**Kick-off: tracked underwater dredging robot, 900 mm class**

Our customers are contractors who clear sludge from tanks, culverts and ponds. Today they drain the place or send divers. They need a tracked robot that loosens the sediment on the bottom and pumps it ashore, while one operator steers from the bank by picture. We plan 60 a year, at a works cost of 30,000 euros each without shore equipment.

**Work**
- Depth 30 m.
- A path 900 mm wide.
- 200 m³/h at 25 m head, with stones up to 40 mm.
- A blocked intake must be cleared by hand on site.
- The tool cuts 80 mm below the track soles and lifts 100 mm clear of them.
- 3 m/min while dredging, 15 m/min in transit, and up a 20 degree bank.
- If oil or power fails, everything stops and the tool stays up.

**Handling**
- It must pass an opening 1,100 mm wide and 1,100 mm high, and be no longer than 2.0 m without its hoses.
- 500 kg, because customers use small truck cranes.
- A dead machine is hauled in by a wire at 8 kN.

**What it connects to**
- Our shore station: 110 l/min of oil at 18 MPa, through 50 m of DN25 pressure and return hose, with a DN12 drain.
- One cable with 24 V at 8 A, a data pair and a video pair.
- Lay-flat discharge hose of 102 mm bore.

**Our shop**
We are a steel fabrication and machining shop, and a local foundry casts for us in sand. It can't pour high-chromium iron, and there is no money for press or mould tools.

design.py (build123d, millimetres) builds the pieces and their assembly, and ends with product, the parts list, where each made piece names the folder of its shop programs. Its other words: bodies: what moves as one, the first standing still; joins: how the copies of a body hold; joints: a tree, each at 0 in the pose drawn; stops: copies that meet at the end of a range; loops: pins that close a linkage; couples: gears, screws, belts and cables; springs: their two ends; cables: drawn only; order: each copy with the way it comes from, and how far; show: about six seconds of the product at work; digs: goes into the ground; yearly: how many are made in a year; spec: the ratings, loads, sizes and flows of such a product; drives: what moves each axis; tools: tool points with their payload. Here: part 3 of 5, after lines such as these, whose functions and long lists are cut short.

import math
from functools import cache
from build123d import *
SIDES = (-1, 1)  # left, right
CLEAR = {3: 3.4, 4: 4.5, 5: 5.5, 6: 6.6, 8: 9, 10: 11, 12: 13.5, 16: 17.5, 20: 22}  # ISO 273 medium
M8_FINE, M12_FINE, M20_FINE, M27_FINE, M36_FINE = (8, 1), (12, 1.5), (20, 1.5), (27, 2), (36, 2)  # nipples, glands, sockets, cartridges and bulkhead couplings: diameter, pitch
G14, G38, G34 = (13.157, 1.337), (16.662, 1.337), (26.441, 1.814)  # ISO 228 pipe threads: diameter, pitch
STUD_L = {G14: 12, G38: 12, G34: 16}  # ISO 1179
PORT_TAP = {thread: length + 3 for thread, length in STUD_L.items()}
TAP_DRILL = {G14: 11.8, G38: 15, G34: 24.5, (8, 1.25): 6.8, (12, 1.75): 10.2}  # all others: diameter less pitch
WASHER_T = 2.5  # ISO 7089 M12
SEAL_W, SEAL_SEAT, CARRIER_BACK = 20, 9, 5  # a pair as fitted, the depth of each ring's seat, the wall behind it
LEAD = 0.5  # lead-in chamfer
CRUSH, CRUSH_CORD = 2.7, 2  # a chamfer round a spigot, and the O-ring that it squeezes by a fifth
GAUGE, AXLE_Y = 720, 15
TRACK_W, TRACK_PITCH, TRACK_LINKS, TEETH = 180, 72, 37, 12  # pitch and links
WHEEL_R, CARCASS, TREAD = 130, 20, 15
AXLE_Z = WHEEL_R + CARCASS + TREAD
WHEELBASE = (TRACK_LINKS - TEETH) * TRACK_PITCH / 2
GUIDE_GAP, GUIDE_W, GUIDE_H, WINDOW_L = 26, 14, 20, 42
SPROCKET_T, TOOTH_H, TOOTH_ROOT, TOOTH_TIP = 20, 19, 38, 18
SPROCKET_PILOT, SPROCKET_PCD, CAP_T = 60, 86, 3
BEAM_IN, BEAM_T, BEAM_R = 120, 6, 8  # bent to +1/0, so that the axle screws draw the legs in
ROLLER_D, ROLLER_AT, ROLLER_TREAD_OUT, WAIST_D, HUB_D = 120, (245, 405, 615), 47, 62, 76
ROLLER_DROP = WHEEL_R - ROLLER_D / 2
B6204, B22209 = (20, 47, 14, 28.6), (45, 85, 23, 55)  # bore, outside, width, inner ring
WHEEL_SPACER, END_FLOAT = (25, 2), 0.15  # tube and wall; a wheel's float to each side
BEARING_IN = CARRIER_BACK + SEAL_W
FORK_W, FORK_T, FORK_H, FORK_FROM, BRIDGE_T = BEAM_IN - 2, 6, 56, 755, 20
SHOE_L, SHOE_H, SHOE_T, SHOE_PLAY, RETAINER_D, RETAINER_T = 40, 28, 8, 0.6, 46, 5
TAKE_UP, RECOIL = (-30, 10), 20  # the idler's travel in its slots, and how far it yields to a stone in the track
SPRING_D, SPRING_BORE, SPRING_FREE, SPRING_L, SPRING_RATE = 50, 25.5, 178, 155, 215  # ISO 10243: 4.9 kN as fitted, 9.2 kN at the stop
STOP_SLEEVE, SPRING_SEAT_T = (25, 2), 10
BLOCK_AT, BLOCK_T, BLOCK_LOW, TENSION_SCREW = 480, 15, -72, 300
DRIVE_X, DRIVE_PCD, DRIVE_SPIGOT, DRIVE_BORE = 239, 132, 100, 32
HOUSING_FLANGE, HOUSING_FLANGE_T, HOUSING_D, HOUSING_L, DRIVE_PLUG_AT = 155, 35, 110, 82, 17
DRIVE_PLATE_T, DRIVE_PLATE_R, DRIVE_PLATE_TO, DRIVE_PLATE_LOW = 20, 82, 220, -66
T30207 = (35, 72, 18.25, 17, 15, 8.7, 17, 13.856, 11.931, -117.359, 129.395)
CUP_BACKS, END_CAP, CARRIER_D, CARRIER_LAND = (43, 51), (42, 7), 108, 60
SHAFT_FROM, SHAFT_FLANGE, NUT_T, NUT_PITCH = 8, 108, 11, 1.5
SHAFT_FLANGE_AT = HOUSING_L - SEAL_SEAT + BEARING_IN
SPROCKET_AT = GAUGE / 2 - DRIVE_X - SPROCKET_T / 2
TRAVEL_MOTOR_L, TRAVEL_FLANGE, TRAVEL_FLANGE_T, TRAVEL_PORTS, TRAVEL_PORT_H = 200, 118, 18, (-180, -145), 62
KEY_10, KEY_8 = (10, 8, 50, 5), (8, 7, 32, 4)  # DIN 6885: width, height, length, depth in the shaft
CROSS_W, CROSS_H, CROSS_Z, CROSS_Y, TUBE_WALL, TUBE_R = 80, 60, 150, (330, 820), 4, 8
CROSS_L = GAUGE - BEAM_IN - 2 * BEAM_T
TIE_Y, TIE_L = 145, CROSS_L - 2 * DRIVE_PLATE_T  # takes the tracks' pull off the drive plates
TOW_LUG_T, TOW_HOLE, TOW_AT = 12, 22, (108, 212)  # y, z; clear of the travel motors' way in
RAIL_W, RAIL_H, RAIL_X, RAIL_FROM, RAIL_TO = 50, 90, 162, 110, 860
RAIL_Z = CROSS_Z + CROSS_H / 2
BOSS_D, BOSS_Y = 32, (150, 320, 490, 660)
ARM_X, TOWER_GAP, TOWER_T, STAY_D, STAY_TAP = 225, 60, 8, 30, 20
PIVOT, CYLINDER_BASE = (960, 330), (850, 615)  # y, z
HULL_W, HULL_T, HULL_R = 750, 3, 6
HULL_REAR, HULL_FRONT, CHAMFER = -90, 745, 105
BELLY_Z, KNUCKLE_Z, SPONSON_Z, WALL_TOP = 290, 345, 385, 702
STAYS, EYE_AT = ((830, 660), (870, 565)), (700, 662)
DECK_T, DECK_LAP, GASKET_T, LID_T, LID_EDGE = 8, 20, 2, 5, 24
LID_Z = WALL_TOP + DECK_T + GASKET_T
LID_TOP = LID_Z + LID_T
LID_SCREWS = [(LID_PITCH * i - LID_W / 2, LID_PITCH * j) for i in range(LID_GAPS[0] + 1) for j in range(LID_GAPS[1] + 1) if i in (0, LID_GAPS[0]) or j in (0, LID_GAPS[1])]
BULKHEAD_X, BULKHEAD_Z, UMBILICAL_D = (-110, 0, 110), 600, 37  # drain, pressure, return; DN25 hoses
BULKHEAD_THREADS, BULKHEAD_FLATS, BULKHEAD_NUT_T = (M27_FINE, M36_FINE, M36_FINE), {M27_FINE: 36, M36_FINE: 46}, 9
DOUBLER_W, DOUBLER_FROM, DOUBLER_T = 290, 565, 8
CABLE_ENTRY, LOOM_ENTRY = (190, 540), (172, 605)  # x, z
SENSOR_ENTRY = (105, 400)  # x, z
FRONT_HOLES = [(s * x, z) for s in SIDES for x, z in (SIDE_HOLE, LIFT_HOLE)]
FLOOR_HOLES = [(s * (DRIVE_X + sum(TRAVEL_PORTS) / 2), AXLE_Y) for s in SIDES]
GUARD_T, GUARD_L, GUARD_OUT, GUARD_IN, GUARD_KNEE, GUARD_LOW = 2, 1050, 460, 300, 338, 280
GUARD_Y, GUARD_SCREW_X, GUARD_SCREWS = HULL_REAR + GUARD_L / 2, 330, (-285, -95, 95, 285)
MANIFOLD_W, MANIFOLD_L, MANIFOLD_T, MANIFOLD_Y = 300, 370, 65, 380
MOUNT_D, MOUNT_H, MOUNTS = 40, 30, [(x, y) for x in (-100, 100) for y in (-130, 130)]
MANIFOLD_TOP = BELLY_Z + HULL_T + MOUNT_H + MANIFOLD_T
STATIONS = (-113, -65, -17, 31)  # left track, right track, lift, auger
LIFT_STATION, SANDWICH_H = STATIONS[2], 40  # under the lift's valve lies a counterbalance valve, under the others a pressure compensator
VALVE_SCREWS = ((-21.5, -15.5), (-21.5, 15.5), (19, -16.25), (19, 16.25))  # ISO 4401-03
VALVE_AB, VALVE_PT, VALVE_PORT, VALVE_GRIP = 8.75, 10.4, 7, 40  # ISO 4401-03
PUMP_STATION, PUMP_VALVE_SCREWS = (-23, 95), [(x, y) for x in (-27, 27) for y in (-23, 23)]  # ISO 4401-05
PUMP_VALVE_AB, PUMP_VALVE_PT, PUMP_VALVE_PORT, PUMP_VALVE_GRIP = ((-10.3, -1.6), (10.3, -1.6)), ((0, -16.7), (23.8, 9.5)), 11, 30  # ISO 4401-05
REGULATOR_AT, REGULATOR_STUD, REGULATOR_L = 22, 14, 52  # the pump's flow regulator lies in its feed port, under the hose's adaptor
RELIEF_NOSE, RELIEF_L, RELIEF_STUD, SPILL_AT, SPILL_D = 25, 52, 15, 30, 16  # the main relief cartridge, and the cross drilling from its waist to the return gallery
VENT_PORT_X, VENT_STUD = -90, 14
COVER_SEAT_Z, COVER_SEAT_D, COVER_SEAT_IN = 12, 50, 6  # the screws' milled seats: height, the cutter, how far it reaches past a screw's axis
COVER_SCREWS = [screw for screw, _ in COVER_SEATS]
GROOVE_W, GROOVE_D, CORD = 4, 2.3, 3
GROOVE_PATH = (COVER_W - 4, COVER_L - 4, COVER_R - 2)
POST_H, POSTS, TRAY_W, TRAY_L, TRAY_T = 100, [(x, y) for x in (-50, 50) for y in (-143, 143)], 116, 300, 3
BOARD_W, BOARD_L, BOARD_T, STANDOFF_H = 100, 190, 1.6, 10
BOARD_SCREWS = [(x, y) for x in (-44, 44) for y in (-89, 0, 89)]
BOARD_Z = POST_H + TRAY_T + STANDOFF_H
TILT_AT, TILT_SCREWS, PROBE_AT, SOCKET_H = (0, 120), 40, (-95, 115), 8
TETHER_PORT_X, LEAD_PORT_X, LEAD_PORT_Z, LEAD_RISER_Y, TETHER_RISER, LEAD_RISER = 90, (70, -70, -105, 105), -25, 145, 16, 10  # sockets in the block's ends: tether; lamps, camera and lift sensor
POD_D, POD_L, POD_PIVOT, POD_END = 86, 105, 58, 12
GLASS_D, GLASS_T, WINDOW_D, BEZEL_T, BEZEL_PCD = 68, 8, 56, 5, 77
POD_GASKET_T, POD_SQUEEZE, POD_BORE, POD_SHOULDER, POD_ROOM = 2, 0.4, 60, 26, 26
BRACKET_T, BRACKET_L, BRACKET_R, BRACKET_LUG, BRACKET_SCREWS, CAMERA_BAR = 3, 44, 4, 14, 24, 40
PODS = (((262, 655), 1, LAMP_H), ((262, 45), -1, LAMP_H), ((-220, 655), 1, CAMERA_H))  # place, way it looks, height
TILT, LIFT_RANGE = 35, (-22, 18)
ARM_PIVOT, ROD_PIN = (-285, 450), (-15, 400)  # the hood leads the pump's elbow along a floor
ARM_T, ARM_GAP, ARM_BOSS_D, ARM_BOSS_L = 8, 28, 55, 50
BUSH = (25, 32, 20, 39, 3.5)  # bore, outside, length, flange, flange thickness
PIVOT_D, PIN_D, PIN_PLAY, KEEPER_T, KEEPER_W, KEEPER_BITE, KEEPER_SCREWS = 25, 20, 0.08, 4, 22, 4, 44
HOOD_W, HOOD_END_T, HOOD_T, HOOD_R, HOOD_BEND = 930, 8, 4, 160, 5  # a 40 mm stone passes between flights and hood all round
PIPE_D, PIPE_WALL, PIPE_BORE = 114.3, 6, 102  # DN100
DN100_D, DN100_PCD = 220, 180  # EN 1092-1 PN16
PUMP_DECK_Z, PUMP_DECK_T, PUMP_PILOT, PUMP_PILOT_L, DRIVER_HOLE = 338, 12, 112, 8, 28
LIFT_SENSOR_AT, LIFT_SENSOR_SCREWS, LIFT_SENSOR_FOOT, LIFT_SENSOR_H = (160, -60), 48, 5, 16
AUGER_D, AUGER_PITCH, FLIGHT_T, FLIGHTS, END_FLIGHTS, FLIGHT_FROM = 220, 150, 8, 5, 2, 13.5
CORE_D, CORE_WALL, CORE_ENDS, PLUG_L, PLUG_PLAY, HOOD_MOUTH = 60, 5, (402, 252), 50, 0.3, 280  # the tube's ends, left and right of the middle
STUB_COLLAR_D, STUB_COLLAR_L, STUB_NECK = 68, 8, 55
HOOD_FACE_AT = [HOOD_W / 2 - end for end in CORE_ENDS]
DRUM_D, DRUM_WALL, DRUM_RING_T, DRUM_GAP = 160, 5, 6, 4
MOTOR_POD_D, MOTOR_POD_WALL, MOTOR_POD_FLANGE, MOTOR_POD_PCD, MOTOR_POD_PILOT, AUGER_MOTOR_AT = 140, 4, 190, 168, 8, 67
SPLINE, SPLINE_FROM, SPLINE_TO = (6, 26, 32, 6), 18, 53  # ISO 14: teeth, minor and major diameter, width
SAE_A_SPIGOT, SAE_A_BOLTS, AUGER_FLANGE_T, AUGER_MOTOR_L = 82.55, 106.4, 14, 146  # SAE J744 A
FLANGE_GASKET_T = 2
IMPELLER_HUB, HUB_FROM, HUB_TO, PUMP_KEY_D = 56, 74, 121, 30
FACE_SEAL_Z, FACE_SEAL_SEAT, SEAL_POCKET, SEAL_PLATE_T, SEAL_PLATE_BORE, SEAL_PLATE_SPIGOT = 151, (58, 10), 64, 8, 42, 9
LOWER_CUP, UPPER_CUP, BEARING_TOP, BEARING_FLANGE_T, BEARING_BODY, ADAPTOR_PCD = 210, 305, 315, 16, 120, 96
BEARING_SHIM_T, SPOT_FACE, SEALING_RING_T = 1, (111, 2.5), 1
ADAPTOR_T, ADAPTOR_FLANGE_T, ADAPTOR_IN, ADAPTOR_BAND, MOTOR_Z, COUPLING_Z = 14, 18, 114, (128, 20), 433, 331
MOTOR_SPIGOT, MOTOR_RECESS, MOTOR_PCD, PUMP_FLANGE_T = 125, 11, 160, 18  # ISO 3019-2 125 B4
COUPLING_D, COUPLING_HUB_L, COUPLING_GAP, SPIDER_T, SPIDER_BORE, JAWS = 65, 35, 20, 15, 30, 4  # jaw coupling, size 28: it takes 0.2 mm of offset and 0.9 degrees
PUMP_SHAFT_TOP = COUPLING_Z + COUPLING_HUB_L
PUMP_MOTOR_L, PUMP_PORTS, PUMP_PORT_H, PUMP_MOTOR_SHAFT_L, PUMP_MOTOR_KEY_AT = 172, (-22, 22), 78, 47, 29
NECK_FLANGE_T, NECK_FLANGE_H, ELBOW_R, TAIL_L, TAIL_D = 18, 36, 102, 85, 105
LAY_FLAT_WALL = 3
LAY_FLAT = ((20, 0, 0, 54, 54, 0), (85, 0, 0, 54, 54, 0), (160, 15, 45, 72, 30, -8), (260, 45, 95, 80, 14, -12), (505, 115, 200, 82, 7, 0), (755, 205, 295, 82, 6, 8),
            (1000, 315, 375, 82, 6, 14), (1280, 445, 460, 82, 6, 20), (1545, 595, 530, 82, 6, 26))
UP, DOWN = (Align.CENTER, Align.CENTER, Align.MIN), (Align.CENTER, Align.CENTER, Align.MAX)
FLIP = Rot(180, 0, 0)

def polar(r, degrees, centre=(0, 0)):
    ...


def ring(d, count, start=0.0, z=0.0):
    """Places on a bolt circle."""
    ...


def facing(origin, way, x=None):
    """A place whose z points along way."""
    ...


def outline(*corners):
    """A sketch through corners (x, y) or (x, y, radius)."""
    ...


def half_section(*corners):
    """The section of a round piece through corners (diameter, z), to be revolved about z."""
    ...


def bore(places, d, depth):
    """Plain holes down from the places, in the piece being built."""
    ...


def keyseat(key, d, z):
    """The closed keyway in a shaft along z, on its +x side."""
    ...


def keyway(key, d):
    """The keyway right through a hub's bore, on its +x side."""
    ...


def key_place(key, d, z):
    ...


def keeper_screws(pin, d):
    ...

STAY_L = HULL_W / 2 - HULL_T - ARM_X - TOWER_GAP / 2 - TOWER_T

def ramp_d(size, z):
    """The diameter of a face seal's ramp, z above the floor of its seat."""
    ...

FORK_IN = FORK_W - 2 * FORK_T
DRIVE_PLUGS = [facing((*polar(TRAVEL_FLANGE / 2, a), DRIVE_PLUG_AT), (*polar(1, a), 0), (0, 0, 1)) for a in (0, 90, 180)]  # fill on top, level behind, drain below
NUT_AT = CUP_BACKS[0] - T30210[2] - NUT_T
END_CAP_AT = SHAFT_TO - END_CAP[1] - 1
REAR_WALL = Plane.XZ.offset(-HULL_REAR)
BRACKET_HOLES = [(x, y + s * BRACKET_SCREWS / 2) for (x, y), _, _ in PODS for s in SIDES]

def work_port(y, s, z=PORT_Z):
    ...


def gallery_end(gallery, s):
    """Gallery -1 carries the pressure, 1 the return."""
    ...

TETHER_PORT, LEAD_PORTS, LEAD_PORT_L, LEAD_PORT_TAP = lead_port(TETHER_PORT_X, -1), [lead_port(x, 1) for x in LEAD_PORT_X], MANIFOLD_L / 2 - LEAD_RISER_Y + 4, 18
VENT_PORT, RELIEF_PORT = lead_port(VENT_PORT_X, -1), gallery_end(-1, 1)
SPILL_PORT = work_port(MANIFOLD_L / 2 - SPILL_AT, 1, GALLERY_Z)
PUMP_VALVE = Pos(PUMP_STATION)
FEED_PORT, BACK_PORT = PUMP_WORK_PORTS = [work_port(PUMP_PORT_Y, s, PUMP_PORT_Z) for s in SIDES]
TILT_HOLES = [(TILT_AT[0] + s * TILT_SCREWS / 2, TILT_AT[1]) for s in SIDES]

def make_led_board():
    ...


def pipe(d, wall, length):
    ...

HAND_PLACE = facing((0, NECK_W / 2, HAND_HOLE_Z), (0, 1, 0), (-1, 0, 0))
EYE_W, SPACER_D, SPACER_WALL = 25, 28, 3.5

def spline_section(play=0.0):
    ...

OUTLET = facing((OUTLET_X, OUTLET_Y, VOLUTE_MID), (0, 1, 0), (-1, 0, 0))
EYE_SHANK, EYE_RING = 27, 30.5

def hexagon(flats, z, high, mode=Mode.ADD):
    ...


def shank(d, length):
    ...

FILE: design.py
@cache
def make_nut(d, flats, high):
    with BuildPart() as nut:
        hexagon(flats, 0, high)
        bore([Pos(0, 0, high)], d, high)
    return nut.part


@cache
def make_washer():  # ISO 7089 M12
    return pipe(24, 5.5, WASHER_T)


def make_shaft_nut():  # DIN 981 KM10
    with BuildPart() as nut:
        revolve(half_section((50, 0), (70, 0), (70, 8), (61, NUT_T), (50, NUT_T)), Axis.Z)
        with PolarLocations(35, 4):
            Box(5, 6, 30, mode=Mode.SUBTRACT)
    return nut.part


@cache
def make_key(key):
    with BuildPart() as piece:
        with BuildSketch():
            SlotOverall(key[2], key[0])
        extrude(amount=key[1])
    return piece.part


@cache
def make_standoff(d, flats, length, stud):
    with BuildPart() as post:
        hexagon(flats, 0, length)
        shank(d, stud)
        bore([Pos(0, 0, length)], d, 2 * d + 1)
    return post.part


def make_eye_bolt():  # DIN 580 M16, 350 kg across its shank; the two stand beside the centre of mass, their rings upright
    with BuildPart() as bolt:
        shank(16, EYE_SHANK)
        revolve(half_section((0, 0), (35, 0), (35, 5.5), (8, 12), (0, 12)), Axis.Z)
        with Locations(Location((0, 0, EYE_RING), (90, 0, 0))):
            Torus(24.5, 7)
    return bolt.part


@cache
def make_inner_ring(size):
    return pipe(size[3], (size[3] - size[0]) / 2, size[2])


@cache
def make_outer_ring(size):
    return pipe(size[1], (size[1] - size[3] - 0.6) / 2, size[2])


@cache
def make_taper_cup(size):
    _, outside, _, _, wide, _, _, angle, _, apex, _ = size
    race = lambda z: 2 * (0.04 + (z - apex) * math.tan(math.radians(angle)))
    with BuildPart() as cup:
        revolve(half_section((race(0), 0), (outside, 0, 1.5), (outside, wide), (race(wide), wide)), Axis.Z)
    return cup.part


@cache
def make_taper_cone(size):
    hole, _, whole, wide, _, roller, count, angle, lean, apex, reach = size
    half, long = math.radians(angle - lean), 0.68 * wide
    low, high = whole - 0.87 * wide, whole - 0.19 * wide
    race = lambda z: 2 * ((z - apex) * math.tan(math.radians(lean) - half) + 0.05)
    with BuildPart() as cone:
        revolve(half_section((hole, whole - wide), (race(low) + 0.24 * roller, whole - wide), (race(low) + 0.24 * roller, low), (race(low), low), (race(high), high),
                             (race(high) + 0.7 * roller, high), (race(high) + 0.7 * roller, whole), (hole, whole, 1.5)), Axis.Z)
        with Locations(*[Rot(0, 0, 360 * k / count) * Pos(0, 0, apex) * Rot(0, lean, 0) * Pos(0, 0, reach) for k in range(count)]):
            Cone((reach - long / 2) * math.tan(half), (reach + long / 2) * math.tan(half), long)
    return cone.part


@cache
def make_lip_seal(size):
    """The air side lies on z = 0."""
    d, outside, w = size
    shell = [(0.93, 0), (1, 0.1), (1, 0.9), (0.93, 1), (0.76, 1), (0.72, 0.95), (0.72, 0.28)]
    lip = [(0.3, 0.28), (0.25, 0.42), (0.36, 0.66), (0.3, 0.95), (0.23, 0.95), (0, 0.72), (0.205, 0.28), (0.22, 0)]
    with BuildPart() as seal:
        revolve(half_section(*[(d + a * (outside - d), b * w) for a, b in shell], *[(d + 2 * a * w, b * w) for a, b in lip]), Axis.Z)
    return seal.part


@cache
def make_seal_ring(size):
    """One lapped iron ring of a face seal. It floats over the floor of its seat, z = 0, on the toric that is squeezed against the ramp. The two are drawn as one"""
    (hole, d), face = size, SEAL_W / 2
    toric = [(d - 11, 2.5), (d - 9, 1.2), (d - 5, 1.2), *[(ramp_d(size, z), z) for z in (2.5, 5.5)], (d - 2, 7), (d - 4, face - 2)]
    with BuildPart() as seal:
        revolve(half_section((hole, 1.5), (d - 12, 1.5), *toric, (d - 4, face), (d - 10, face), (hole, face - 1)), Axis.Z)
    return seal.part


def make_recoil_spring():  # drawn as a tube of its fitted length
    return pipe(SPRING_D, (SPRING_D - SPRING_BORE) / 2, SPRING_L)


def make_end_cap(size):
    """Its closed side faces along z."""
    d, w = size
    with BuildPart() as cap:
        revolve(half_section((d - 5, 0), (d - 1, 0), (d, 0.7), (d, w - LEAD), (d - 1, w), (0, w), (0, w - 2), (d - 5, w - 2)), Axis.Z)
    return cap.part


def make_sealing_ring():  # DIN 7603 8 x 12 x 1
    return pipe(11.9, 1.85, SEALING_RING_T)


def make_bush():
    hole, outside, length, flange, t = BUSH
    with BuildPart() as bush:
        revolve(half_section((hole, t), (flange, t), (flange, 0), (outside, 0), (outside, t - length + 0.6), (outside - 1.2, t - length), (hole, t - length)), Axis.Z)
    return bush.part


@cache
def make_o_ring(seat):
    with BuildPart() as o_ring:
        Torus(seat / 2 - GROOVE_D + CORD / 2, CORD / 2)
    return o_ring.part


@cache
def make_spigot_ring(spigot):
    """It lies in the corner between a spigot and its shoulder, which is z = 0."""
    inset = CRUSH * (1 - math.sqrt(0.5))
    with BuildPart() as o_ring:
        with Locations((0, 0, inset)):
            Torus(spigot / 2 + inset, CRUSH_CORD / 2)
    return o_ring.part


def make_cover_ring():
    w, l, r = GROOVE_PATH
    with BuildPart() as o_ring:
        with BuildLine():
            FilletPolyline((w / 2, -l / 2), (w / 2, l / 2), (-w / 2, l / 2), (-w / 2, -l / 2), radius=r, close=True)
        with BuildSketch(Plane.XZ):
            with Locations((w / 2, 0)):
                Circle(CORD / 2)
        sweep()
    return o_ring.part


def track_place(s):
    """The place s along the track's cord from the top of the sprocket; its y points out of the loop."""
    wrap = TEETH * TRACK_PITCH / 2
    turn = 180 * (min(max(s - WHEELBASE, 0), wrap) + max(s - 2 * WHEELBASE - wrap, 0)) / wrap
    return Pos(min(s, WHEELBASE) - min(max(s - WHEELBASE - wrap, 0), WHEELBASE), 0, 0) * Rot(0, 0, -turn)


def make_track():
    outer, links = WHEEL_R + CARCASS, range(TRACK_LINKS)
    lug = outline((-18, outer - 3), (18, outer - 3), (12, outer + TREAD), (-12, outer + TREAD))
    guide = outline((-15, WHEEL_R + 3), (-7, WHEEL_R - GUIDE_H), (7, WHEEL_R - GUIDE_H), (15, WHEEL_R + 3))
    with BuildPart() as track:
        with BuildSketch():
            with Locations((WHEELBASE / 2, 0)):
                SlotCenterToCenter(WHEELBASE, 2 * outer)
                SlotCenterToCenter(WHEELBASE, 2 * WHEEL_R, mode=Mode.SUBTRACT)
        extrude(amount=TRACK_W / 2, both=True)
        with Locations(*[track_place(k * TRACK_PITCH) * Pos(0, WHEEL_R + CARCASS / 2) for k in links]):
            Box(WINDOW_L, 2 * CARCASS, GUIDE_GAP, mode=Mode.SUBTRACT)  # the sprocket's teeth enter between the steel cores
        with BuildPart(mode=Mode.PRIVATE) as link:
            for s in SIDES:
                extrude(Plane.XY.offset(s * GUIDE_GAP / 2) * guide, GUIDE_W, dir=(0, 0, s))
            extrude(lug, TRACK_W / 2, both=True)
        with Locations(*[track_place((k + 0.5) * TRACK_PITCH) for k in links]):
            add(link.part)
    return track.part


def motor_shaft(d, out, key, key_at):
    with BuildPart() as shaft:
        revolve(half_section((0, -50), (d + 8, -50), (d + 8, -30), (d - 0.02, -30), (d - 0.02, out - 1), (d - 2, out), (0, out)), Axis.Z)
        keyseat(key, d, key_at)
    return shaft.part


def shaft_room(d):
    revolve(half_section((0, -50.1), (d + 8.1, -50.1), (d + 8.1, -29.9), (d + 0.1, -29.9), (d + 0.1, 20), (0, 20)), Axis.Z, mode=Mode.SUBTRACT)


def oil_ports(places, thread):
    bore(places, thread[0], PORT_TAP[thread])


TRAVEL_PORT_PLACES = [facing((TRAVEL_PORT_H, 0, z), (1, 0, 0), (0, 0, 1)) for z in TRAVEL_PORTS]
TRAVEL_KEY_AT = 38


def make_travel_motor():
    t, tail = TRAVEL_FLANGE_T, -TRAVEL_MOTOR_L
    with BuildPart() as motor:
        with BuildSketch():
            RectangleRounded(TRAVEL_FLANGE, TRAVEL_FLANGE, 13)
        extrude(amount=-t)
        revolve(half_section((0, 6), (DRIVE_SPIGOT - 1, 6), (DRIVE_SPIGOT - 0.05, 5.5), (DRIVE_SPIGOT - 0.05, -t), (96, -t), (96, -70), (108, -80), (108, -138), (102, -138), (102, -142), (108, -142), (108, tail + 4), (100, tail), (0, tail)), Axis.Z)
        with Locations((TRAVEL_PORT_H, 0, sum(TRAVEL_PORTS) / 2)):
            Box(30, 60, 68, align=(Align.MAX, Align.CENTER, Align.CENTER))  # counterbalance valve, whose shuttle lifts the brake
        bore(ring(DRIVE_PCD, 4, 45), 12, t)  # tapped M12
        oil_ports(TRAVEL_PORT_PLACES, G38)
        shaft_room(DRIVE_BORE)
    return motor.part


def make_travel_motor_shaft():
    return motor_shaft(DRIVE_BORE, 66, KEY_10, TRAVEL_KEY_AT)


AUGER_PORT_PLACES = [facing((0, s * 18, -AUGER_MOTOR_L), (0, 0, -1), (1, 0, 0)) for s in SIDES]


def make_auger_motor():
    tail = -AUGER_MOTOR_L
    with BuildPart() as motor:
        revolve(half_section((0, 6), (SAE_A_SPIGOT - 1, 6), (SAE_A_SPIGOT, 5.5), (SAE_A_SPIGOT, -70), (92, -75), (92, tail + 4), (84, tail), (0, tail)), Axis.Z)  # the end cover holds the relief valves
        with Locations(*[(0, s * SAE_A_BOLTS / 2, -AUGER_FLANGE_T) for s in SIDES]):
            Box(92, 26, AUGER_MOTOR_L, align=DOWN, mode=Mode.SUBTRACT)
        with BuildSketch():
            Circle(50)
            SlotOverall(130, 26, rotation=90)
        extrude(amount=-AUGER_FLANGE_T)
        bore(ring(SAE_A_BOLTS, 2, 90), CLEAR[12], AUGER_FLANGE_T)
        oil_ports(AUGER_PORT_PLACES, G38)
        shaft_room(SPLINE[2])
    return motor.part


def make_auger_motor_shaft():
    d, root, out = SPLINE[2], AUGER_MOTOR_AT - SPLINE_TO - 2, AUGER_MOTOR_AT - SPLINE_FROM - 2
    with BuildPart() as shaft:
        extrude(spline_section(0.06), out)
        revolve(half_section((0, 0), (d - 0.2, 0), (d - 0.2, out - 2), (d - 4, out), (0, out)), Axis.Z, mode=Mode.INTERSECT)
        revolve(half_section((0, -50), (d + 8, -50), (d + 8, -30), (d - 0.02, -30), (d - 0.02, root), (0, root)), Axis.Z)
    return shaft.part


PUMP_PORT_PLACES = [facing((PUMP_PORT_H, y, 28 - PUMP_MOTOR_L), (1, 0, 0), (0, 0, 1)) for y in PUMP_PORTS]
DRAIN_PORT = facing((70, 0, -90), (1, 0, 0), (0, 0, 1))


def make_pump_motor():
    t, cap, top = PUMP_FLANGE_T, 45 - PUMP_MOTOR_L, 9 - PUMP_MOTOR_L
    with BuildPart() as motor:
        with BuildSketch():
            RectangleRounded(142, 142, 15)
        extrude(amount=-t)
        revolve(half_section((0, 9), (MOTOR_SPIGOT - 1, 9), (MOTOR_SPIGOT - 0.05, 8.5), (MOTOR_SPIGOT - 0.05, -t), (120, -t), (120, -60), (132, -75), (132, cap), (140, cap), (140, top + 3), (134, top),
                             (64, top), (58, top - 6), (0, top - 6)), Axis.Z)
        with Locations(*ring(112, 8, 22.5, top)):
            Cylinder(8, 9, align=DOWN)  # the end cover's screws
        with Locations((PUMP_PORT_H, 0, (cap + top) / 2)):
            Box(30, 84, cap - top, align=(Align.MAX, Align.CENTER, Align.CENTER))
        with Locations(DRAIN_PORT):
            Cylinder(13, 12, align=DOWN)
        bore(ring(MOTOR_PCD, 4, 45), CLEAR[12], t)
        oil_ports(PUMP_PORT_PLACES, G34)
        oil_ports([DRAIN_PORT], G14)
        shaft_room(PUMP_KEY_D)
    return motor.part


def make_pump_motor_shaft():
    return motor_shaft(PUMP_KEY_D, PUMP_MOTOR_SHAFT_L, KEY_8, PUMP_MOTOR_KEY_AT)


COUPLING_SCREW, COUPLING_SCREW_L = facing((COUPLING_D / 2, 0, COUPLING_HUB_L / 2), (1, 0, 0), (0, 0, 1)), 10
JAW_ANGLE = 90 / JAWS


def jaw_sketch(start):
    with BuildSketch() as jaws:
        with PolarLocations(0, JAWS, start):
            add(outline((0, 0), polar(COUPLING_D, -JAW_ANGLE / 2), polar(COUPLING_D, JAW_ANGLE / 2)))
        Circle(COUPLING_D / 2, mode=Mode.INTERSECT)
        Circle(SPIDER_BORE / 2 + 4, mode=Mode.SUBTRACT)
    return jaws.sketch


def make_coupling_hub():
    with BuildPart() as hub:
        add(pipe(COUPLING_D, (COUPLING_D - PUMP_KEY_D) / 2, COUPLING_HUB_L))
        chamfer(hub.edges().filter_by(GeomType.CIRCLE).group_by(Axis.Z)[0], LEAD)
        keyway(KEY_8, PUMP_KEY_D)
        extrude(Plane.XY.offset(COUPLING_HUB_L) * jaw_sketch(JAW_ANGLE), (COUPLING_GAP + SPIDER_T) / 2, dir=(0, 0, 1))
        bore([COUPLING_SCREW], 6, COUPLING_D / 2)  # tapped M6
    return hub.part


def make_coupling_spider():
    with BuildPart() as spider:
        Cylinder(COUPLING_D / 2 - LEAD, SPIDER_T)
        Cylinder(SPIDER_BORE / 2, SPIDER_T, mode=Mode.SUBTRACT)
        for s in SIDES:
            extrude(jaw_sketch(s * JAW_ANGLE), SPIDER_T, both=True, mode=Mode.SUBTRACT)
        with PolarLocations(COUPLING_D / 2 - 6, 2 * JAWS):
            Cylinder(2.5, COUPLING_GAP)  # pips keep the hubs apart
    return spider.part


CYLINDER_CLOSED, CYLINDER_STROKE, CYLINDER_NECK = 325, 150, 24
CYLINDER_PORTS = [Pos(x, 0, 37) for x in (46, 224)]
ALONG_X = Rot(0, 90, 0)


def cylinder_eye(x, way):
    with Locations(Location((x, 0, 0), (90, 0, 0))):
        Cylinder(20, EYE_W)
    with Locations((x + way * CYLINDER_NECK / 2, 0, 0)):
        Box(CYLINDER_NECK, EYE_W, 32)
    with Locations(Location((x, 0, 0), (90, 0, 0))):
        Cylinder(PIN_D / 2 + 0.05, EYE_W, mode=Mode.SUBTRACT)


def make_cylinder_barrel():
    front = CYLINDER_CLOSED - CYLINDER_NECK - 12
    with BuildPart() as barrel:
        with Locations(*CYLINDER_PORTS):
            Cylinder(10.6, 16, align=DOWN)
        revolve(ALONG_X * half_section((0, CYLINDER_NECK), (46, CYLINDER_NECK), (50, CYLINDER_NECK + 2), (50, front - 2), (46, front), (25.1, front), (25.1, front - 65), (40, front - 65), (40, 42), (0, 42)), Axis.X)
        oil_ports(CYLINDER_PORTS, G14)
        cylinder_eye(0, 1)
    return barrel.part


def make_cylinder_rod():
    end = CYLINDER_CLOSED - CYLINDER_NECK + 2
    with BuildPart() as rod:
        revolve(ALONG_X * half_section((0, 42), (39.9, 42), (39.9, 74), (25, 74), (25, end), (0, end)), Axis.X)
        cylinder_eye(CYLINDER_CLOSED, -1)
    return rod.part


def make_face_seal_head():
    d = T30207[0] - 1  # the bellows grips the shaft
    with BuildPart() as head:
        revolve(half_section((d, 0), (54, 0), (54, 5), (48, 6), (54, 9), (48, 12), (54, 15), (48, 18), (54, 20), (54, 26), (48, 26), (48, FACE_SEAL_Z - HUB_TO), (d + 4, FACE_SEAL_Z - HUB_TO), (d + 4, 12), (d, 12)), Axis.Z)
    return head.part


def make_face_seal_seat():  # drawn as one with its rubber cup
    return pipe(FACE_SEAL_SEAT[0], 10, FACE_SEAL_SEAT[1])


def make_neck_flange():
    with BuildPart() as flange:
        revolve(half_section((PIPE_BORE, 0), (DN100_D, 0), (DN100_D, NECK_FLANGE_T), (131, NECK_FLANGE_T, 5), (PIPE_D, NECK_FLANGE_H - 5), (PIPE_D, NECK_FLANGE_H), (PIPE_BORE, NECK_FLANGE_H)), Axis.Z)
        bore(ring(DN100_PCD, 8, 22.5, NECK_FLANGE_T), 18, NECK_FLANGE_T)
    return flange.part


def make_elbow():
    with BuildPart() as elbow:
        with BuildSketch():
            Circle(PIPE_D / 2)
            Circle(PIPE_D / 2 - PIPE_WALL, mode=Mode.SUBTRACT)
        revolve(axis=Axis((ELBOW_R, 0, 0), (0, 1, 0)), revolution_arc=90)
    return elbow.part


def make_lay_flat_hose():
    """It leaves along -x. Round on the tail, it falls flat when the pump is off."""
    planes = [Plane((-a, -b, -c), x_dir=(0, *polar(1, twist)), z_dir=(1, 0, 0)) for a, b, c, _, _, twist in LAY_FLAT]
    with BuildPart() as hose:
        for wall, mode in ((0, Mode.ADD), (LAY_FLAT_WALL, Mode.SUBTRACT)):
            rims = [plane * Face(Wire.make_ellipse(w - wall, t - wall)) for plane, (_, _, _, w, t, _) in zip(planes, LAY_FLAT)]
            for pair in zip(rims, rims[1:]):
                loft(pair, ruled=True, mode=mode)
    return hose.part


def make_hose_clamp():
    d = 2 * LAY_FLAT[0][3]
    with BuildPart() as clamp:
        Cylinder(d / 2 + 1.5, 25)
        with Locations(Location((0, d / 2 + 6, 0), (0, 90, 0))):
            Cylinder(7, 34)
            Cylinder(4, 70)
        Cylinder(d / 2, 25, mode=Mode.SUBTRACT)
    return clamp.part


HOSE_ENDS = {G14: (19, 12, 44), G38: (22, 17, 52), G34: (32, 29, 70)}  # across flats, hose, length
HOSE_BORE = {G14: 5, G38: 8, G34: 16}  # through the ends of DN6, DN10 and DN19 hoses


def swivel_end(flats, hose, z, length):
    """A swivel nut and its crimped ferrule."""
    hexagon(flats, z, 0.3 * (length - z))
    with Locations((0, 0, z)):
        Cylinder(hose / 2 + 2, length - z, align=UP)


@cache
def make_hose_end(thread):
    flats, hose, length = HOSE_ENDS[thread]
    with BuildPart() as end:
        shank(thread[0], STUD_L[thread])
        hexagon(flats, 0, 7)
        Cylinder(hose / 2, 12, align=UP)
        swivel_end(flats, hose, 11, length)
        bore([Pos(0, 0, length)], HOSE_BORE[thread], length + STUD_L[thread])
    return end.part

HOSE_ELBOW_AT, SQUARE, SLANTED = {G14: 26, G38: 30, G34: 40}, 90, 45


def elbow_branch(angle, thread=G34):
    return Pos(0, 0, HOSE_ELBOW_AT[thread]) * Rot(0, angle, 0)


def make_hose_elbow(angle, thread=G34):
    (flats, hose, length), hole, high, branch = HOSE_ENDS[thread], HOSE_BORE[thread], HOSE_ELBOW_AT[thread], elbow_branch(angle, thread)
    with BuildPart() as elbow:
        shank(thread[0], STUD_L[thread])
        hexagon(flats, 0, 7)
        Cylinder(hole / 2 + 4, high, align=UP)
        hexagon(flats, 11, high - hole / 2 - 16)  # swivel nut
        with Locations(branch):
            Sphere(hole / 2 + 5)
            Cylinder(hole / 2 + 3.5, length, align=UP)
        with Locations(branch * Pos(0, 0, length)):
            Cylinder(hose / 2 + 2, length - 22, align=DOWN)  # ferrule
        bore([Pos(0, 0, high + hole / 4)], hole + 1, high + hole / 4 + STUD_L[thread])
        bore([branch * Pos(0, 0, length)], hole, length)
    return elbow.part


TEE_AT, TEE_L = (22, 48), 48  # both its hose ends stand square to the port


def make_hose_tee():
    hose, branches = HOSE_ENDS[G14][1], [Pos(0, 0, z) * ALONG_X for z in TEE_AT]
    with BuildPart() as tee:
        shank(G38[0], STUD_L[G38])
        hexagon(HOSE_ENDS[G38][0], 0, 7)
        Cylinder(9, TEE_AT[1] + 10, align=UP)
        hexagon(HOSE_ENDS[G14][0], TEE_AT[0] + 9, 8)  # swivel nut
        with Locations(*branches):
            Cylinder(hose / 2 + 2, TEE_L, align=UP)
        bore([Pos(0, 0, TEE_AT[1] + 4)], HOSE_BORE[G38], TEE_AT[1] + 4 + STUD_L[G38])
        bore([branch * Pos(0, 0, TEE_L) for branch in branches], HOSE_BORE[G14], TEE_L)
    return tee.part


BULKHEAD_OUT, BULKHEAD_IN, BULKHEAD_STUD, SLEEVE_L = 62, 62, 24, 26
SLEEVE_ON_WALL, SLEEVE_ON_HOSE = 11, 22  # where a quick coupling's socket half begins


def make_bulkhead_coupling(thread, sleeve_at):
    """No hose fits another's place: the drain's coupling is smaller, and the return's has its socket where the pressure's has its nipple. Both halves are drawn as one"""
    d, flats = thread[0], BULKHEAD_FLATS[thread]
    with BuildPart() as coupling:
        shank(d, BULKHEAD_STUD)
        Cylinder(d / 2 - 2, BULKHEAD_IN, align=DOWN)
        hexagon(flats, 0, 9)
        Cylinder(d / 2 - 1, BULKHEAD_OUT, align=UP)
        with Locations((0, 0, sleeve_at)):
            Cylinder(flats / 2, SLEEVE_L, align=UP)
        with Locations((0, 0, BULKHEAD_OUT)):
            Cylinder(UMBILICAL_D / 2 + 2, 12, align=DOWN)  # ferrule
        bore([Pos(0, 0, BULKHEAD_OUT)], d - 14, BULKHEAD_OUT + BULKHEAD_IN)
    return coupling.part


@cache
def make_plug(thread):  # DIN 908
    head, high, key = {G14: (18, 3, 6), G34: (32, 4, 12)}[thread]
    with BuildPart() as plug:
        shank(thread[0], STUD_L[thread])
        Cylinder(head / 2, high, align=UP)
        hexagon(key, -3, high + 3, Mode.SUBTRACT)
    return plug.part


GLAND_FLATS, GLAND_H, POD_CABLE_D, TETHER_D = 15, 20, 6, 12
# Wet-mate connectors, by their stud: across flats, the locking sleeve's thread, the plug's length, its cable
CONNECTORS = {M12_FINE: (19, (16, 1.5), 50, POD_CABLE_D), M20_FINE: (27, (24, 1.5), 64, TETHER_D)}
CONNECTOR_STUD, CONNECTOR_NOSE, SLEEVE_GRIP = 14, 22, 12


def make_gland():
    with BuildPart() as gland:
        shank(M12_FINE[0], 9)
        hexagon(GLAND_FLATS, 0, 5)
        hexagon(GLAND_FLATS, 7, 7)
        revolve(half_section((0, 0), (GLAND_FLATS - 1, 0), (GLAND_FLATS - 1, GLAND_H, 3.5), (0, GLAND_H)), Axis.Z)
        bore([Pos(0, 0, GLAND_H)], POD_CABLE_D, GLAND_H + 9)
    return gland.part


def make_bulkhead_socket(thread):
    """An O-ring under its hexagon seals on the milled face, and its leads leave through the stud."""
    flats, (nose, _), _, cable = CONNECTORS[thread]
    with BuildPart() as socket:
        shank(thread[0], CONNECTOR_STUD)
        hexagon(flats, 0, 7)
        Cylinder(nose / 2, CONNECTOR_NOSE, align=UP)
        bore([Location()], cable, CONNECTOR_STUD)
    return socket.part


INLET_STUD, INLET_BOOT = 18, 70


def make_tether_inlet():
    """Wet on both sides: its contacts are moulded in with the jumper, whose plug goes first through the wall and the nut."""
    _, (nose, _), _, cable = CONNECTORS[M20_FINE]
    with BuildPart() as inlet:
        shank(M36_FINE[0], INLET_STUD)
        hexagon(BULKHEAD_FLATS[M36_FINE], 0, 7)
        Cylinder(nose / 2, CONNECTOR_NOSE, align=UP)
        revolve(half_section((0, 0), (nose + 4, 0), (nose + 4, 25 - INLET_BOOT), (cable + 3, -INLET_BOOT), (0, -INLET_BOOT)), Axis.Z)  # polyurethane boot
    return inlet.part


def make_cable_plug(thread):
    """Keyed, moulded on its cable, and drawn as one with its locking sleeve. z = 0 is the socket's nose."""
    _, (nose, _), length, cable = CONNECTORS[thread]
    end = length - SLEEVE_GRIP
    with BuildPart() as plug:
        revolve(half_section((0, 0), (nose, 0), (nose, -SLEEVE_GRIP), (nose + 6, -SLEEVE_GRIP), (nose + 6, 14, 2), (nose - 1, 14), (nose - 1, end - 14), (cable + 2, end), (0, end)), Axis.Z)
    return plug.part


NIPPLE_STUD = 5.5


def make_grease_nipple():  # DIN 71412 A
    with BuildPart() as nipple:
        shank(M8_FINE[0], NIPPLE_STUD)
        hexagon(9, 0, 3)
        revolve(half_section((0, 3), (6, 3), (4.5, 5.5), (6.5, 7), (6.5, 8), (4, 10.5), (0, 10.5)), Axis.Z)
    return nipple.part


@cache
def make_grommet(hole):
    lip = hole + (6 if hole > 40 else 3)
    with BuildPart() as grommet:
        revolve(half_section((hole - 8, -3, 1), (lip, -3, 2), (lip, 0), (hole, 0), (hole, HULL_T), (lip, HULL_T), (lip, HULL_T + 3, 2), (hole - 8, HULL_T + 3, 1)), Axis.Z)
    return grommet.part


def make_rubber_mount():
    with BuildPart() as mount:
        Cylinder(MOUNT_D / 2, MOUNT_H, align=UP)
        shank(8, 16)
        Cylinder(4, MOUNT_H + 12, align=UP)
    return mount.part


COIL_PLUG_X, COIL_PLUG_H, PUMP_PLUG_X, PUMP_PLUG_H = 76, 76, 105, 110
VALVE_PORTS = [(s * x, s * y) for s in SIDES for x, y in ((VALVE_AB, 0), (0, VALVE_PT))]


@cache
def make_solenoid_valve():
    with BuildPart() as valve:
        Box(70, 46, 48, align=UP)
        with Locations(Pos(0, 0, 24) * ALONG_X):
            Cylinder(11, 204)
        with Locations(*[Pos(s * 64, 0, 24) * ALONG_X for s in SIDES]):
            Cylinder(22, 54)  # coils
        with Locations(*[(s * COIL_PLUG_X, 0, 24) for s in SIDES]):
            Box(27, 27, COIL_PLUG_H - 24, align=UP)  # EN 175301-803 plugs
        bore([Pos(x, y, 48) for x, y in VALVE_SCREWS], CLEAR[5], 48)
        bore([Pos(x, y, 48) for x, y in VALVE_SCREWS], 9.5, 48 - VALVE_GRIP)
        bore([Pos(x, y, 12) for x, y in VALVE_PORTS], VALVE_PORT, 12)
    return valve.part


def make_sandwich_valve(length, cartridge):
    with BuildPart() as valve:
        Box(length, 46, SANDWICH_H, align=UP)
        with Locations(Pos(0, 0, SANDWICH_H / 2) * ALONG_X):
            Cylinder(11, length + 2 * cartridge)
        bore([Pos(x, y, SANDWICH_H) for x, y in VALVE_SCREWS], CLEAR[5], SANDWICH_H)
        bore([Pos(x, y, SANDWICH_H) for x, y in VALVE_PORTS], VALVE_PORT, SANDWICH_H)
    return valve.part


def make_pump_valve():
    high, axis = 85, 40
    with BuildPart() as valve:
        Box(92, 70, high, align=UP)
        with Locations(Pos(0, 0, axis) * ALONG_X):
            Cylinder(16, 136, align=UP)
        with Locations(Pos(48, 0, axis) * ALONG_X):
            Cylinder(32, 74, align=UP)  # coil
        with Locations((PUMP_PLUG_X, 0, axis)):
            Box(27, 27, PUMP_PLUG_H - axis, align=UP)  # EN 175301-803 plug
        bore([Pos(x, y, high) for x, y in PUMP_VALVE_SCREWS], CLEAR[6], high)
        bore([Pos(x, y, high) for x, y in PUMP_VALVE_SCREWS], 11, high - PUMP_VALVE_GRIP)
        bore([Pos(x, y, 15) for x, y in (*PUMP_VALVE_AB, *PUMP_VALVE_PT)], PUMP_VALVE_PORT, 15)
    return valve.part


def make_relief_valve():
    """Its nose seals in the pressure gallery, and its waist spills to the return. Spool and seals are left out"""
    nose, land = RELIEF_NOSE - 0.04, 12 - RELIEF_L
    with BuildPart() as valve:
        shank(M27_FINE[0], RELIEF_STUD)
        revolve(half_section((0, 45), (20, 45, 2), (20, 4), (32, 4), (32, 0), (19, 0), (19, land), (nose, land), (nose, 1 - RELIEF_L), (nose - 2, -RELIEF_L), (14, -RELIEF_L), (14, land), (0, land)), Axis.Z)
        hexagon(27, 4, 14)
        bore([facing((0, RELIEF_NOSE / 2, -SPILL_AT), (0, 1, 0))], 10, RELIEF_NOSE)
    return valve.part


def make_flow_regulator():
    """It is screwed down until its nose seats on the end of the port's drilling. Its spool is left out"""
    with BuildPart() as regulator:
        shank(G34[0], REGULATOR_STUD)
        Cylinder(TAP_DRILL[G34] / 2 - 0.1, REGULATOR_L, align=DOWN)
        bore([Location()], PUMP_VALVE_PORT, REGULATOR_L)
        hexagon(12, -8, 8, Mode.SUBTRACT)
    return regulator.part


def make_vent_valve():
    """Oil that leaks under the cover lifts its poppet and leaves by the side holes; the water outside holds it shut. The poppet is drawn as one with the body"""
    with BuildPart() as valve:
        shank(G34[0], VENT_STUD)
        hexagon(32, 0, 9)
        Cylinder(15, 30, align=UP)
        bore([Pos(0, 0, 6)], TETHER_RISER + 2, VENT_STUD + 6)
        bore([facing((*polar(15, a), 19), (*polar(1, a), 0)) for a in (0, 90)], 10, 30)
    return valve.part


def make_tilt_sensor():
    with BuildPart() as sensor:
        Box(TILT_SCREWS + 10, 22, 3, align=UP)
        Box(TILT_SCREWS - 12, 22, 14, align=UP)
        bore([Pos(s * TILT_SCREWS / 2, 0, 3) for s in SIDES], CLEAR[3], 3)
    return sensor.part


def make_lift_sensor():
    with BuildPart() as sensor:
        Box(LIFT_SENSOR_SCREWS + 12, 30, LIFT_SENSOR_FOOT, align=UP)
        Box(LIFT_SENSOR_SCREWS - 16, 30, LIFT_SENSOR_H, align=UP)
        bore([Pos(s * LIFT_SENSOR_SCREWS / 2, 0, LIFT_SENSOR_FOOT) for s in SIDES], CLEAR[5], LIFT_SENSOR_FOOT)
    return sensor.part


PROBE_H = 16


def make_leak_probe():
    with BuildPart() as probe:
        shank(6, 8)
        hexagon(12, 0, 6)
        Cylinder(4.5, PROBE_H, align=UP)
    return probe.part


def make_window():
    with BuildPart() as glass:
        Cylinder(GLASS_D / 2, GLASS_T, align=UP)
    return glass.part


def make_camera_module():
    with BuildPart() as camera:
        add(make_led_board())
        Box(18, 18, 7, align=UP)
        Cylinder(7.5, 14, align=UP)  # lens
        Box(12, 6, SOCKET_H, align=DOWN)  # socket
    return camera.part


# ---------------------------------------------------------------- Where everything goes. Pairs run left, right

def across(x):
    """A plate that is drawn from the side, with its face at x."""
    return Location(Plane.YZ.offset(x))


def up(z):
    return Pos(0, 0, z)


def spin(degrees):
    return Rot(0, 0, degrees)


def each(frames, *places):
    return [frame * place for frame in frames for place in places]


def both_ends(z):
    return up(z), FLIP * up(z)


def seal_rings(carriers):
    """The places of the face seals' rings: first those in the housings, then those in the carriers."""
    return each(carriers, up(BEARING_IN) * FLIP) + each(carriers, up(CARRIER_BACK))


SIDE = [Pos(0, AXLE_Y, AXLE_Z) * across(s * GAUGE / 2) for s in SIDES]
ROLLERS, IDLERS = each(SIDE, *[Pos(x, -ROLLER_DROP) for x in ROLLER_AT]), each(SIDE, Pos(WHEELBASE, 0))
WHEEL_ENDS = each(ROLLERS, *both_ends(BEAM_IN / 2)) + each(IDLERS, *both_ends(FORK_IN / 2))
BEAM_FACES, SHOES = each(ROLLERS, *both_ends(BEAM_IN / 2 + BEAM_T)), each(IDLERS, *both_ends(FORK_W / 2))
COLLARS = each(WHEEL_ENDS, FLIP)
DRIVES = [facing((s * DRIVE_X, AXLE_Y, AXLE_Z), (s, 0, 0), (0, 0, 1)) for s in SIDES]
DRIVE_HOUSINGS = [drive * spin(90 - 90 * s) for drive, s in zip(DRIVES, SIDES)]
DRIVE_BEARINGS = each(DRIVES, up(CUP_BACKS[0]) * FLIP, up(CUP_BACKS[1]))
DRIVE_CARRIERS = each(DRIVES, up(SHAFT_FLANGE_AT) * FLIP)
TENSIONERS = each(SIDE, facing((0, 0, 0), (1, 0, 0), (0, 0, -1)))
SPRING_AT = FORK_FROM - BRIDGE_T - SPRING_L
TOWER_IN = ARM_X - TOWER_GAP / 2 - TOWER_T
STAY_ENDS = [facing((s * HULL_W / 2, y, z), (s, 0, 0)) for s in SIDES for y, z in STAYS]
HULL_SEATS = [Pos(s * RAIL_X, y, BELLY_Z + HULL_T) for s in SIDES for y in BOSS_Y]
GUARD_SEATS = [Pos(s * GUARD_SCREW_X, GUARD_Y + y, SPONSON_Z) for s in SIDES for y in GUARD_SCREWS]
EYES = [facing((s * HULL_W / 2, *EYE_AT), (s, 0, 0), (0, 0, 1)) for s in SIDES]
BEHIND_WALL = up(-HULL_T) * FLIP
REAR, FRONT = Location(REAR_WALL), Location(Plane.XZ.offset(-HULL_FRONT))
BULKHEADS = [REAR * Pos(x, BULKHEAD_Z) for x in BULKHEAD_X]  # drain, pressure, return
VALVES = Pos(0, MANIFOLD_Y, MANIFOLD_TOP)
TRAY, BOARD = VALVES * up(POST_H), VALVES * up(BOARD_Z)
BRACKETS = [Pos(*at, LID_TOP) for at, _, _ in PODS]
POD_FACES = [Pos(*at, LID_TOP + high) * facing((0, 0, 0), (0, way, 0), (1, 0, 0)) * up(POD_PIVOT) for at, way, high in PODS]
POD_BACKS = each(POD_FACES, up(-POD_L) * FLIP)

TOOL = Pos(0, *PIVOT) * Rot(TILT, 0, 0) * Pos(0, -ARM_PIVOT[0], -ARM_PIVOT[1])
AUGER = TOOL * facing((0, 0, 0), (1, 0, 0), (0, 0, 1))
BOSSES = [TOOL * across(s * ARM_X) * Pos(ARM_PIVOT) for s in SIDES]
PIVOT_PINS, BASE_PINS = ([facing((s * TOWER_IN, *pin), (-s, 0, 0), (0, -s, 0)) for s in SIDES] for pin in (PIVOT, CYLINDER_BASE))
ROD_PINS = [TOOL * facing((s * (ARM_X + ARM_GAP / 2 + ARM_T), *ROD_PIN), (s, 0, 0), (0, s, 0)) for s in SIDES]
KEEPERS = [pin * Pos(0, keeper_screws((0, 0), d)[0][1]) for pins, d in ((PIVOT_PINS, PIVOT_D), (BASE_PINS, PIN_D), (ROD_PINS, PIN_D)) for pin in pins]
RAM = (TOOL * Pos(0, *ROD_PIN)).position - Vector(0, *CYLINDER_BASE)
BARRELS = [facing((s * ARM_X, *CYLINDER_BASE), RAM.rotate(Axis.X, 90), RAM) for s in SIDES]
RAM_OUT = RAM.length - CYLINDER_CLOSED
FLIGHT_STEPS = [up(FLIGHT_FROM + k * AUGER_PITCH / 2) * spin(180 * k) for k in range(FLIGHTS)]
IDLE_END, DRIVE_END = AUGER_ENDS = [AUGER * FLIP * up(CORE_ENDS[0]), AUGER * up(CORE_ENDS[1])]
AUGER_CARRIERS = each(AUGER_ENDS, up(STUB_COLLAR_L))
DRUM_STEP = DRUM_RING_T + FLIGHT_FROM + FLIGHT_T / 2  # the helix skips the drum's ring
AUGER_MOTOR = DRIVE_END * up(AUGER_MOTOR_AT) * FLIP
MOTOR_FLANGE = DRIVE_END * up(HOOD_FACE_AT[1])
NECK_COVER, PUMP_DECK = TOOL * up(HOOD_R) * HAND_PLACE, TOOL * up(PUMP_DECK_Z)
LIFT_SENSOR = PUMP_DECK * Pos(*LIFT_SENSOR_AT, PUMP_DECK_T)
PUMP = TOOL * up(PUMP_DECK_Z + PUMP_DECK_T + FLANGE_GASKET_T)
PUMP_BEARINGS = each([PUMP], up(LOWER_CUP), up(UPPER_CUP) * FLIP)
PUMP_SHAFT_END = PUMP * up(MOTOR_Z) * FLIP
SPIDER = PUMP * up(PUMP_SHAFT_TOP + COUPLING_GAP / 2)
COUPLING_HUBS = each([SPIDER, SPIDER * FLIP], up(-COUPLING_GAP / 2 - COUPLING_HUB_L))
PUMP_MOTOR = PUMP_SHAFT_END * spin(180)
NECK_FLANGE = PUMP * OUTLET * up(FLANGE_GASKET_T)
TAIL = NECK_FLANGE * Pos(ELBOW_R, 0, NECK_FLANGE_H + ELBOW_R) * ALONG_X
WORK_PORTS = [VALVES * work_port(y, s) for y in STATIONS for s in SIDES]
CYLINDER_ENDS = each(BARRELS, CYLINDER_PORTS[0] * spin(180), CYLINDER_PORTS[1] * spin(170))  # the front one points past the rear one
SQUARE_ENDS = WORK_PORTS[:4] + WORK_PORTS[6:8] + each([AUGER_MOTOR], *AUGER_PORT_PLACES)
SLANTED_ENDS = [PUMP_MOTOR * port * spin(TILT + 10) for port in PUMP_PORT_PLACES]  # turned to point down
HOSE_ELBOWS = [VALVES * port * spin(-70 * s) for port, s in zip(PUMP_WORK_PORTS, SIDES)] + [VALVES * gallery_end(s, s) for s in SIDES]  # pump left and right, pressure, return
VALVE_SEATS = [VALVES * Pos(0, y, SANDWICH_H) for y in STATIONS]
TETHER_SOCKETS, LEAD_SOCKETS = [REAR * Pos(CABLE_ENTRY), VALVES * TETHER_PORT], each([VALVES], *LEAD_PORTS)
VALVE_HEADS = [Pos(x, y, VALVE_GRIP) for x, y in VALVE_SCREWS]

PLACES = {
    "Track beam": SIDE,
    "Drive plate": [side * up(-s * (BEAM_IN / 2 + BEAM_T + DRIVE_PLATE_T / 2) - DRIVE_PLATE_T / 2) for side, s in zip(SIDE, SIDES)],
    "Tension block": each(TENSIONERS, up(BLOCK_AT)),
    "Cross tube": [across(-CROSS_L / 2) * Pos(y, CROSS_Z) for y in CROSS_Y],
    "Drive tie": [across(-TIE_L / 2) * Pos(TIE_Y, CROSS_Z)],
    "Tow lug": [across(-TOW_LUG_T / 2)],
    "Rail": [facing((s * RAIL_X, RAIL_FROM, RAIL_Z + RAIL_H / 2), (0, 1, 0), (1, 0, 0)) for s in SIDES],
    "Hull boss": [Pos(s * RAIL_X, y, RAIL_Z + RAIL_H) for s in SIDES for y in BOSS_Y],
    "Tower plate": [across(s * (ARM_X + t * (TOWER_GAP + TOWER_T) / 2) - TOWER_T / 2) for s in SIDES for t in SIDES],
    "Cheek stay": each(STAY_ENDS, up(-HULL_T - STAY_L)),
    "Roller": ROLLERS,
    "Roller axle": ROLLERS,
    "Idler": IDLERS,
    "Idler axle": IDLERS,
    "Wheel bearing inner ring": each(WHEEL_ENDS, up(-BEARING_IN - B6204[2])),
    "Wheel bearing outer ring": each(WHEEL_ENDS, up(-BEARING_IN - B6204[2])),
    "Wheel spacer": each(WHEEL_ENDS, up(END_FLOAT - BEARING_IN)),
    "Wheel seal": seal_rings(COLLARS),
    "Seal collar": COLLARS,
    "Axle washer": BEAM_FACES,
    "Axle screw": each(BEAM_FACES, up(WASHER_T)),
    "Fork leg": each(IDLERS, up(FORK_IN / 2), up(-FORK_W / 2)),
    "Fork bridge": each(TENSIONERS, up(FORK_FROM - BRIDGE_T)),
    "Fork shoe": SHOES,
    "Shoe retainer": each(SHOES, up(SHOE_T)),
    "Idler screw": each(SHOES, up(SHOE_T + RETAINER_T)),
    "Tension screw": each(TENSIONERS, up(FORK_FROM)),
    "Stop sleeve": each(TENSIONERS, up(SPRING_AT + RECOIL)),
    "Recoil spring": each(TENSIONERS, up(SPRING_AT)),
    "Spring seat": each(TENSIONERS, up(SPRING_AT - SPRING_SEAT_T)),
    "Spring nut": each(TENSIONERS, up(SPRING_AT - SPRING_SEAT_T) * FLIP),
    "Tension nut": each(TENSIONERS, up(BLOCK_AT + BLOCK_T)),
    "Tension lock nut": each(TENSIONERS, up(BLOCK_AT) * FLIP),
    "Drive housing": DRIVE_HOUSINGS,
    "Drive oil plug": each(DRIVE_HOUSINGS, *DRIVE_PLUGS),
    "Drive bearing cup": DRIVE_BEARINGS,
    "Drive bearing cone": DRIVE_BEARINGS,
    "Drive seal": seal_rings(DRIVE_CARRIERS),
    "Seal carrier": DRIVE_CARRIERS + AUGER_CARRIERS,
    "Drive shaft": DRIVES,
    "Shaft nut": each(DRIVES, up(NUT_AT)),
    "End cap": each(DRIVES, up(END_CAP_AT)),
    "Travel motor": DRIVES,
    "Travel motor O-ring": DRIVES,
    "Travel motor shaft": DRIVES,
    "Travel key": each(DRIVES, key_place(KEY_10, DRIVE_BORE, TRAVEL_KEY_AT)),
    "Travel motor screw": each(DRIVES, *ring(DRIVE_PCD, 4, 45, HOUSING_FLANGE_T + DRIVE_PLATE_T)),
    "Sprocket": each(DRIVES, up(SPROCKET_AT)),
    "Hub cap": each(DRIVES, up(SPROCKET_AT + SPROCKET_T)),
    "Sprocket screw": each(DRIVES, *ring(SPROCKET_PCD, 6, 30, SPROCKET_AT + SPROCKET_T + CAP_T)),
    "Track": SIDE,

    "Hull wall": [Location()],
    "Hull floor": [Location()],
    "Front wall": [FRONT],
    "Bulkhead doubler": [REAR * up(-HULL_T - DOUBLER_T)],
    "Eye doubler": [across(s * (HULL_W / 2 - HULL_T - DOUBLER_T / 2) - DOUBLER_T / 2) for s in SIDES],
    "Deck": [up(WALL_TOP)],
    "Hull washer": HULL_SEATS + STAY_ENDS,
    "Hull screw": each(HULL_SEATS + STAY_ENDS, up(WASHER_T)),
    "Track guard": [Pos(0, GUARD_Y) * spin(90 - 90 * s) for s in SIDES],
    "Guard screw": each(GUARD_SEATS, up(HULL_T)),
    "Guard nut": each(GUARD_SEATS, up(-GUARD_T) * FLIP),
    "Eye bolt": EYES,
    "Eye nut": each(EYES, up(-DOUBLER_T) * BEHIND_WALL),
    "Drain coupling": BULKHEADS[:1],
    "Bulkhead coupling": BULKHEADS[1:2],
    "Return coupling": BULKHEADS[2:],
    "Drain nut": each(BULKHEADS[:1], up(-DOUBLER_T) * BEHIND_WALL),
    "Bulkhead nut": each(BULKHEADS[1:], up(-DOUBLER_T) * BEHIND_WALL) + each(TETHER_SOCKETS[:1], BEHIND_WALL),
    "Tether inlet": TETHER_SOCKETS[:1],
    "Tether socket": TETHER_SOCKETS[1:],
    "Tether plug": each(TETHER_SOCKETS, up(CONNECTOR_NOSE)),
    "Loom grommet": [REAR * Pos(*LOOM_ENTRY, -HULL_T), FRONT * Pos(SENSOR_ENTRY)],
    "Hose grommet": [FRONT * Pos(p) for p in FRONT_HOLES] + [Pos(*p, BELLY_Z) for p in FLOOR_HOLES],
    "Lid gasket": [up(WALL_TOP + DECK_T)],
    "Lid": [up(LID_Z)],
    "Lid screw": [Pos(*p, LID_TOP) for p in LID_SCREWS],

    "Valve block": [VALVES],
    "Rubber mount": [VALVES * Pos(*p, -MANIFOLD_T - MOUNT_H) for p in MOUNTS],
    "Mount nut": [VALVES * Pos(*p, -MANIFOLD_T - MOUNT_H) * BEHIND_WALL for p in MOUNTS],
    "Gallery plug": each([VALVES], gallery_end(1, -1), SPILL_PORT),
    "Relief valve": [VALVES * RELIEF_PORT],
    "Flow regulator": [VALVES * FEED_PORT * up(-REGULATOR_AT)],
    "Housing vent valve": [VALVES * VENT_PORT],
    "Small hose end": [PUMP_MOTOR * DRAIN_PORT],
    "Hose end": each(DRIVES, *TRAVEL_PORT_PLACES),
    "Square hose end": SQUARE_ENDS,
    "Cylinder hose end": CYLINDER_ENDS,
    "Slanted hose end": SLANTED_ENDS,
    "Hose tee": WORK_PORTS[4:6],
    "Hose elbow": HOSE_ELBOWS,
    "Counterbalance valve": [VALVES * Pos(0, LIFT_STATION)],
    "Pressure compensator": [VALVES * Pos(0, y) for y in STATIONS if y != LIFT_STATION],
    "Track valve": VALVE_SEATS[:2],
    "Lift valve": VALVE_SEATS[2:3],
    "Solenoid valve": VALVE_SEATS[3:],
    "Valve screw": each(VALVE_SEATS, *VALVE_HEADS),
    "Pump valve": [VALVES * PUMP_VALVE],
    "Pump valve screw": [VALVES * PUMP_VALVE * Pos(x, y, PUMP_VALVE_GRIP) for x, y in PUMP_VALVE_SCREWS],
    "Leak probe": [VALVES * Pos(PROBE_AT)],
    "Tray post": [VALVES * Pos(p) for p in POSTS],
    "Board tray": [TRAY],
    "Tray screw": [TRAY * Pos(*p, TRAY_T) for p in POSTS],
    "Board standoff": [TRAY * Pos(*p, TRAY_T) for p in BOARD_SCREWS],
    "Control board": [BOARD],
    "Board screw": [BOARD * Pos(*p, BOARD_T) for p in BOARD_SCREWS] + [TRAY * Pos(*p, TRAY_T + 3) for p in TILT_HOLES],
    "Tilt sensor": [TRAY * Pos(*TILT_AT, TRAY_T)],
    "Cover O-ring": [VALVES * up(CORD / 2 - GROOVE_D)],
    "Valve cover": [VALVES],
    "Cover screw": [VALVES * Pos(*p, COVER_SEAT_Z) for p in COVER_SCREWS],
    "Lead socket": LEAD_SOCKETS[:3],
    "Lead plug": each(LEAD_SOCKETS[:3], up(CONNECTOR_NOSE)),
    "Sensor socket": LEAD_SOCKETS[3:],
    "Sensor plug": each(LEAD_SOCKETS[3:], up(CONNECTOR_NOSE)),

    "Lamp bracket": BRACKETS[:2],
    "Camera bracket": BRACKETS[2:],
    "Bracket screw": [Pos(*p, LID_TOP + BRACKET_T) for p in BRACKET_HOLES],
    "Bracket nut": [Pos(*p, LID_Z) * FLIP for p in BRACKET_HOLES],
    "Lamp body": POD_FACES[:2],
    "Camera body": POD_FACES[2:],
    "Cable gland": POD_BACKS,
    "LED board": each(POD_FACES[:2], up(-POD_SHOULDER)),
    "Camera module": each(POD_FACES[2:], up(-POD_SHOULDER)),
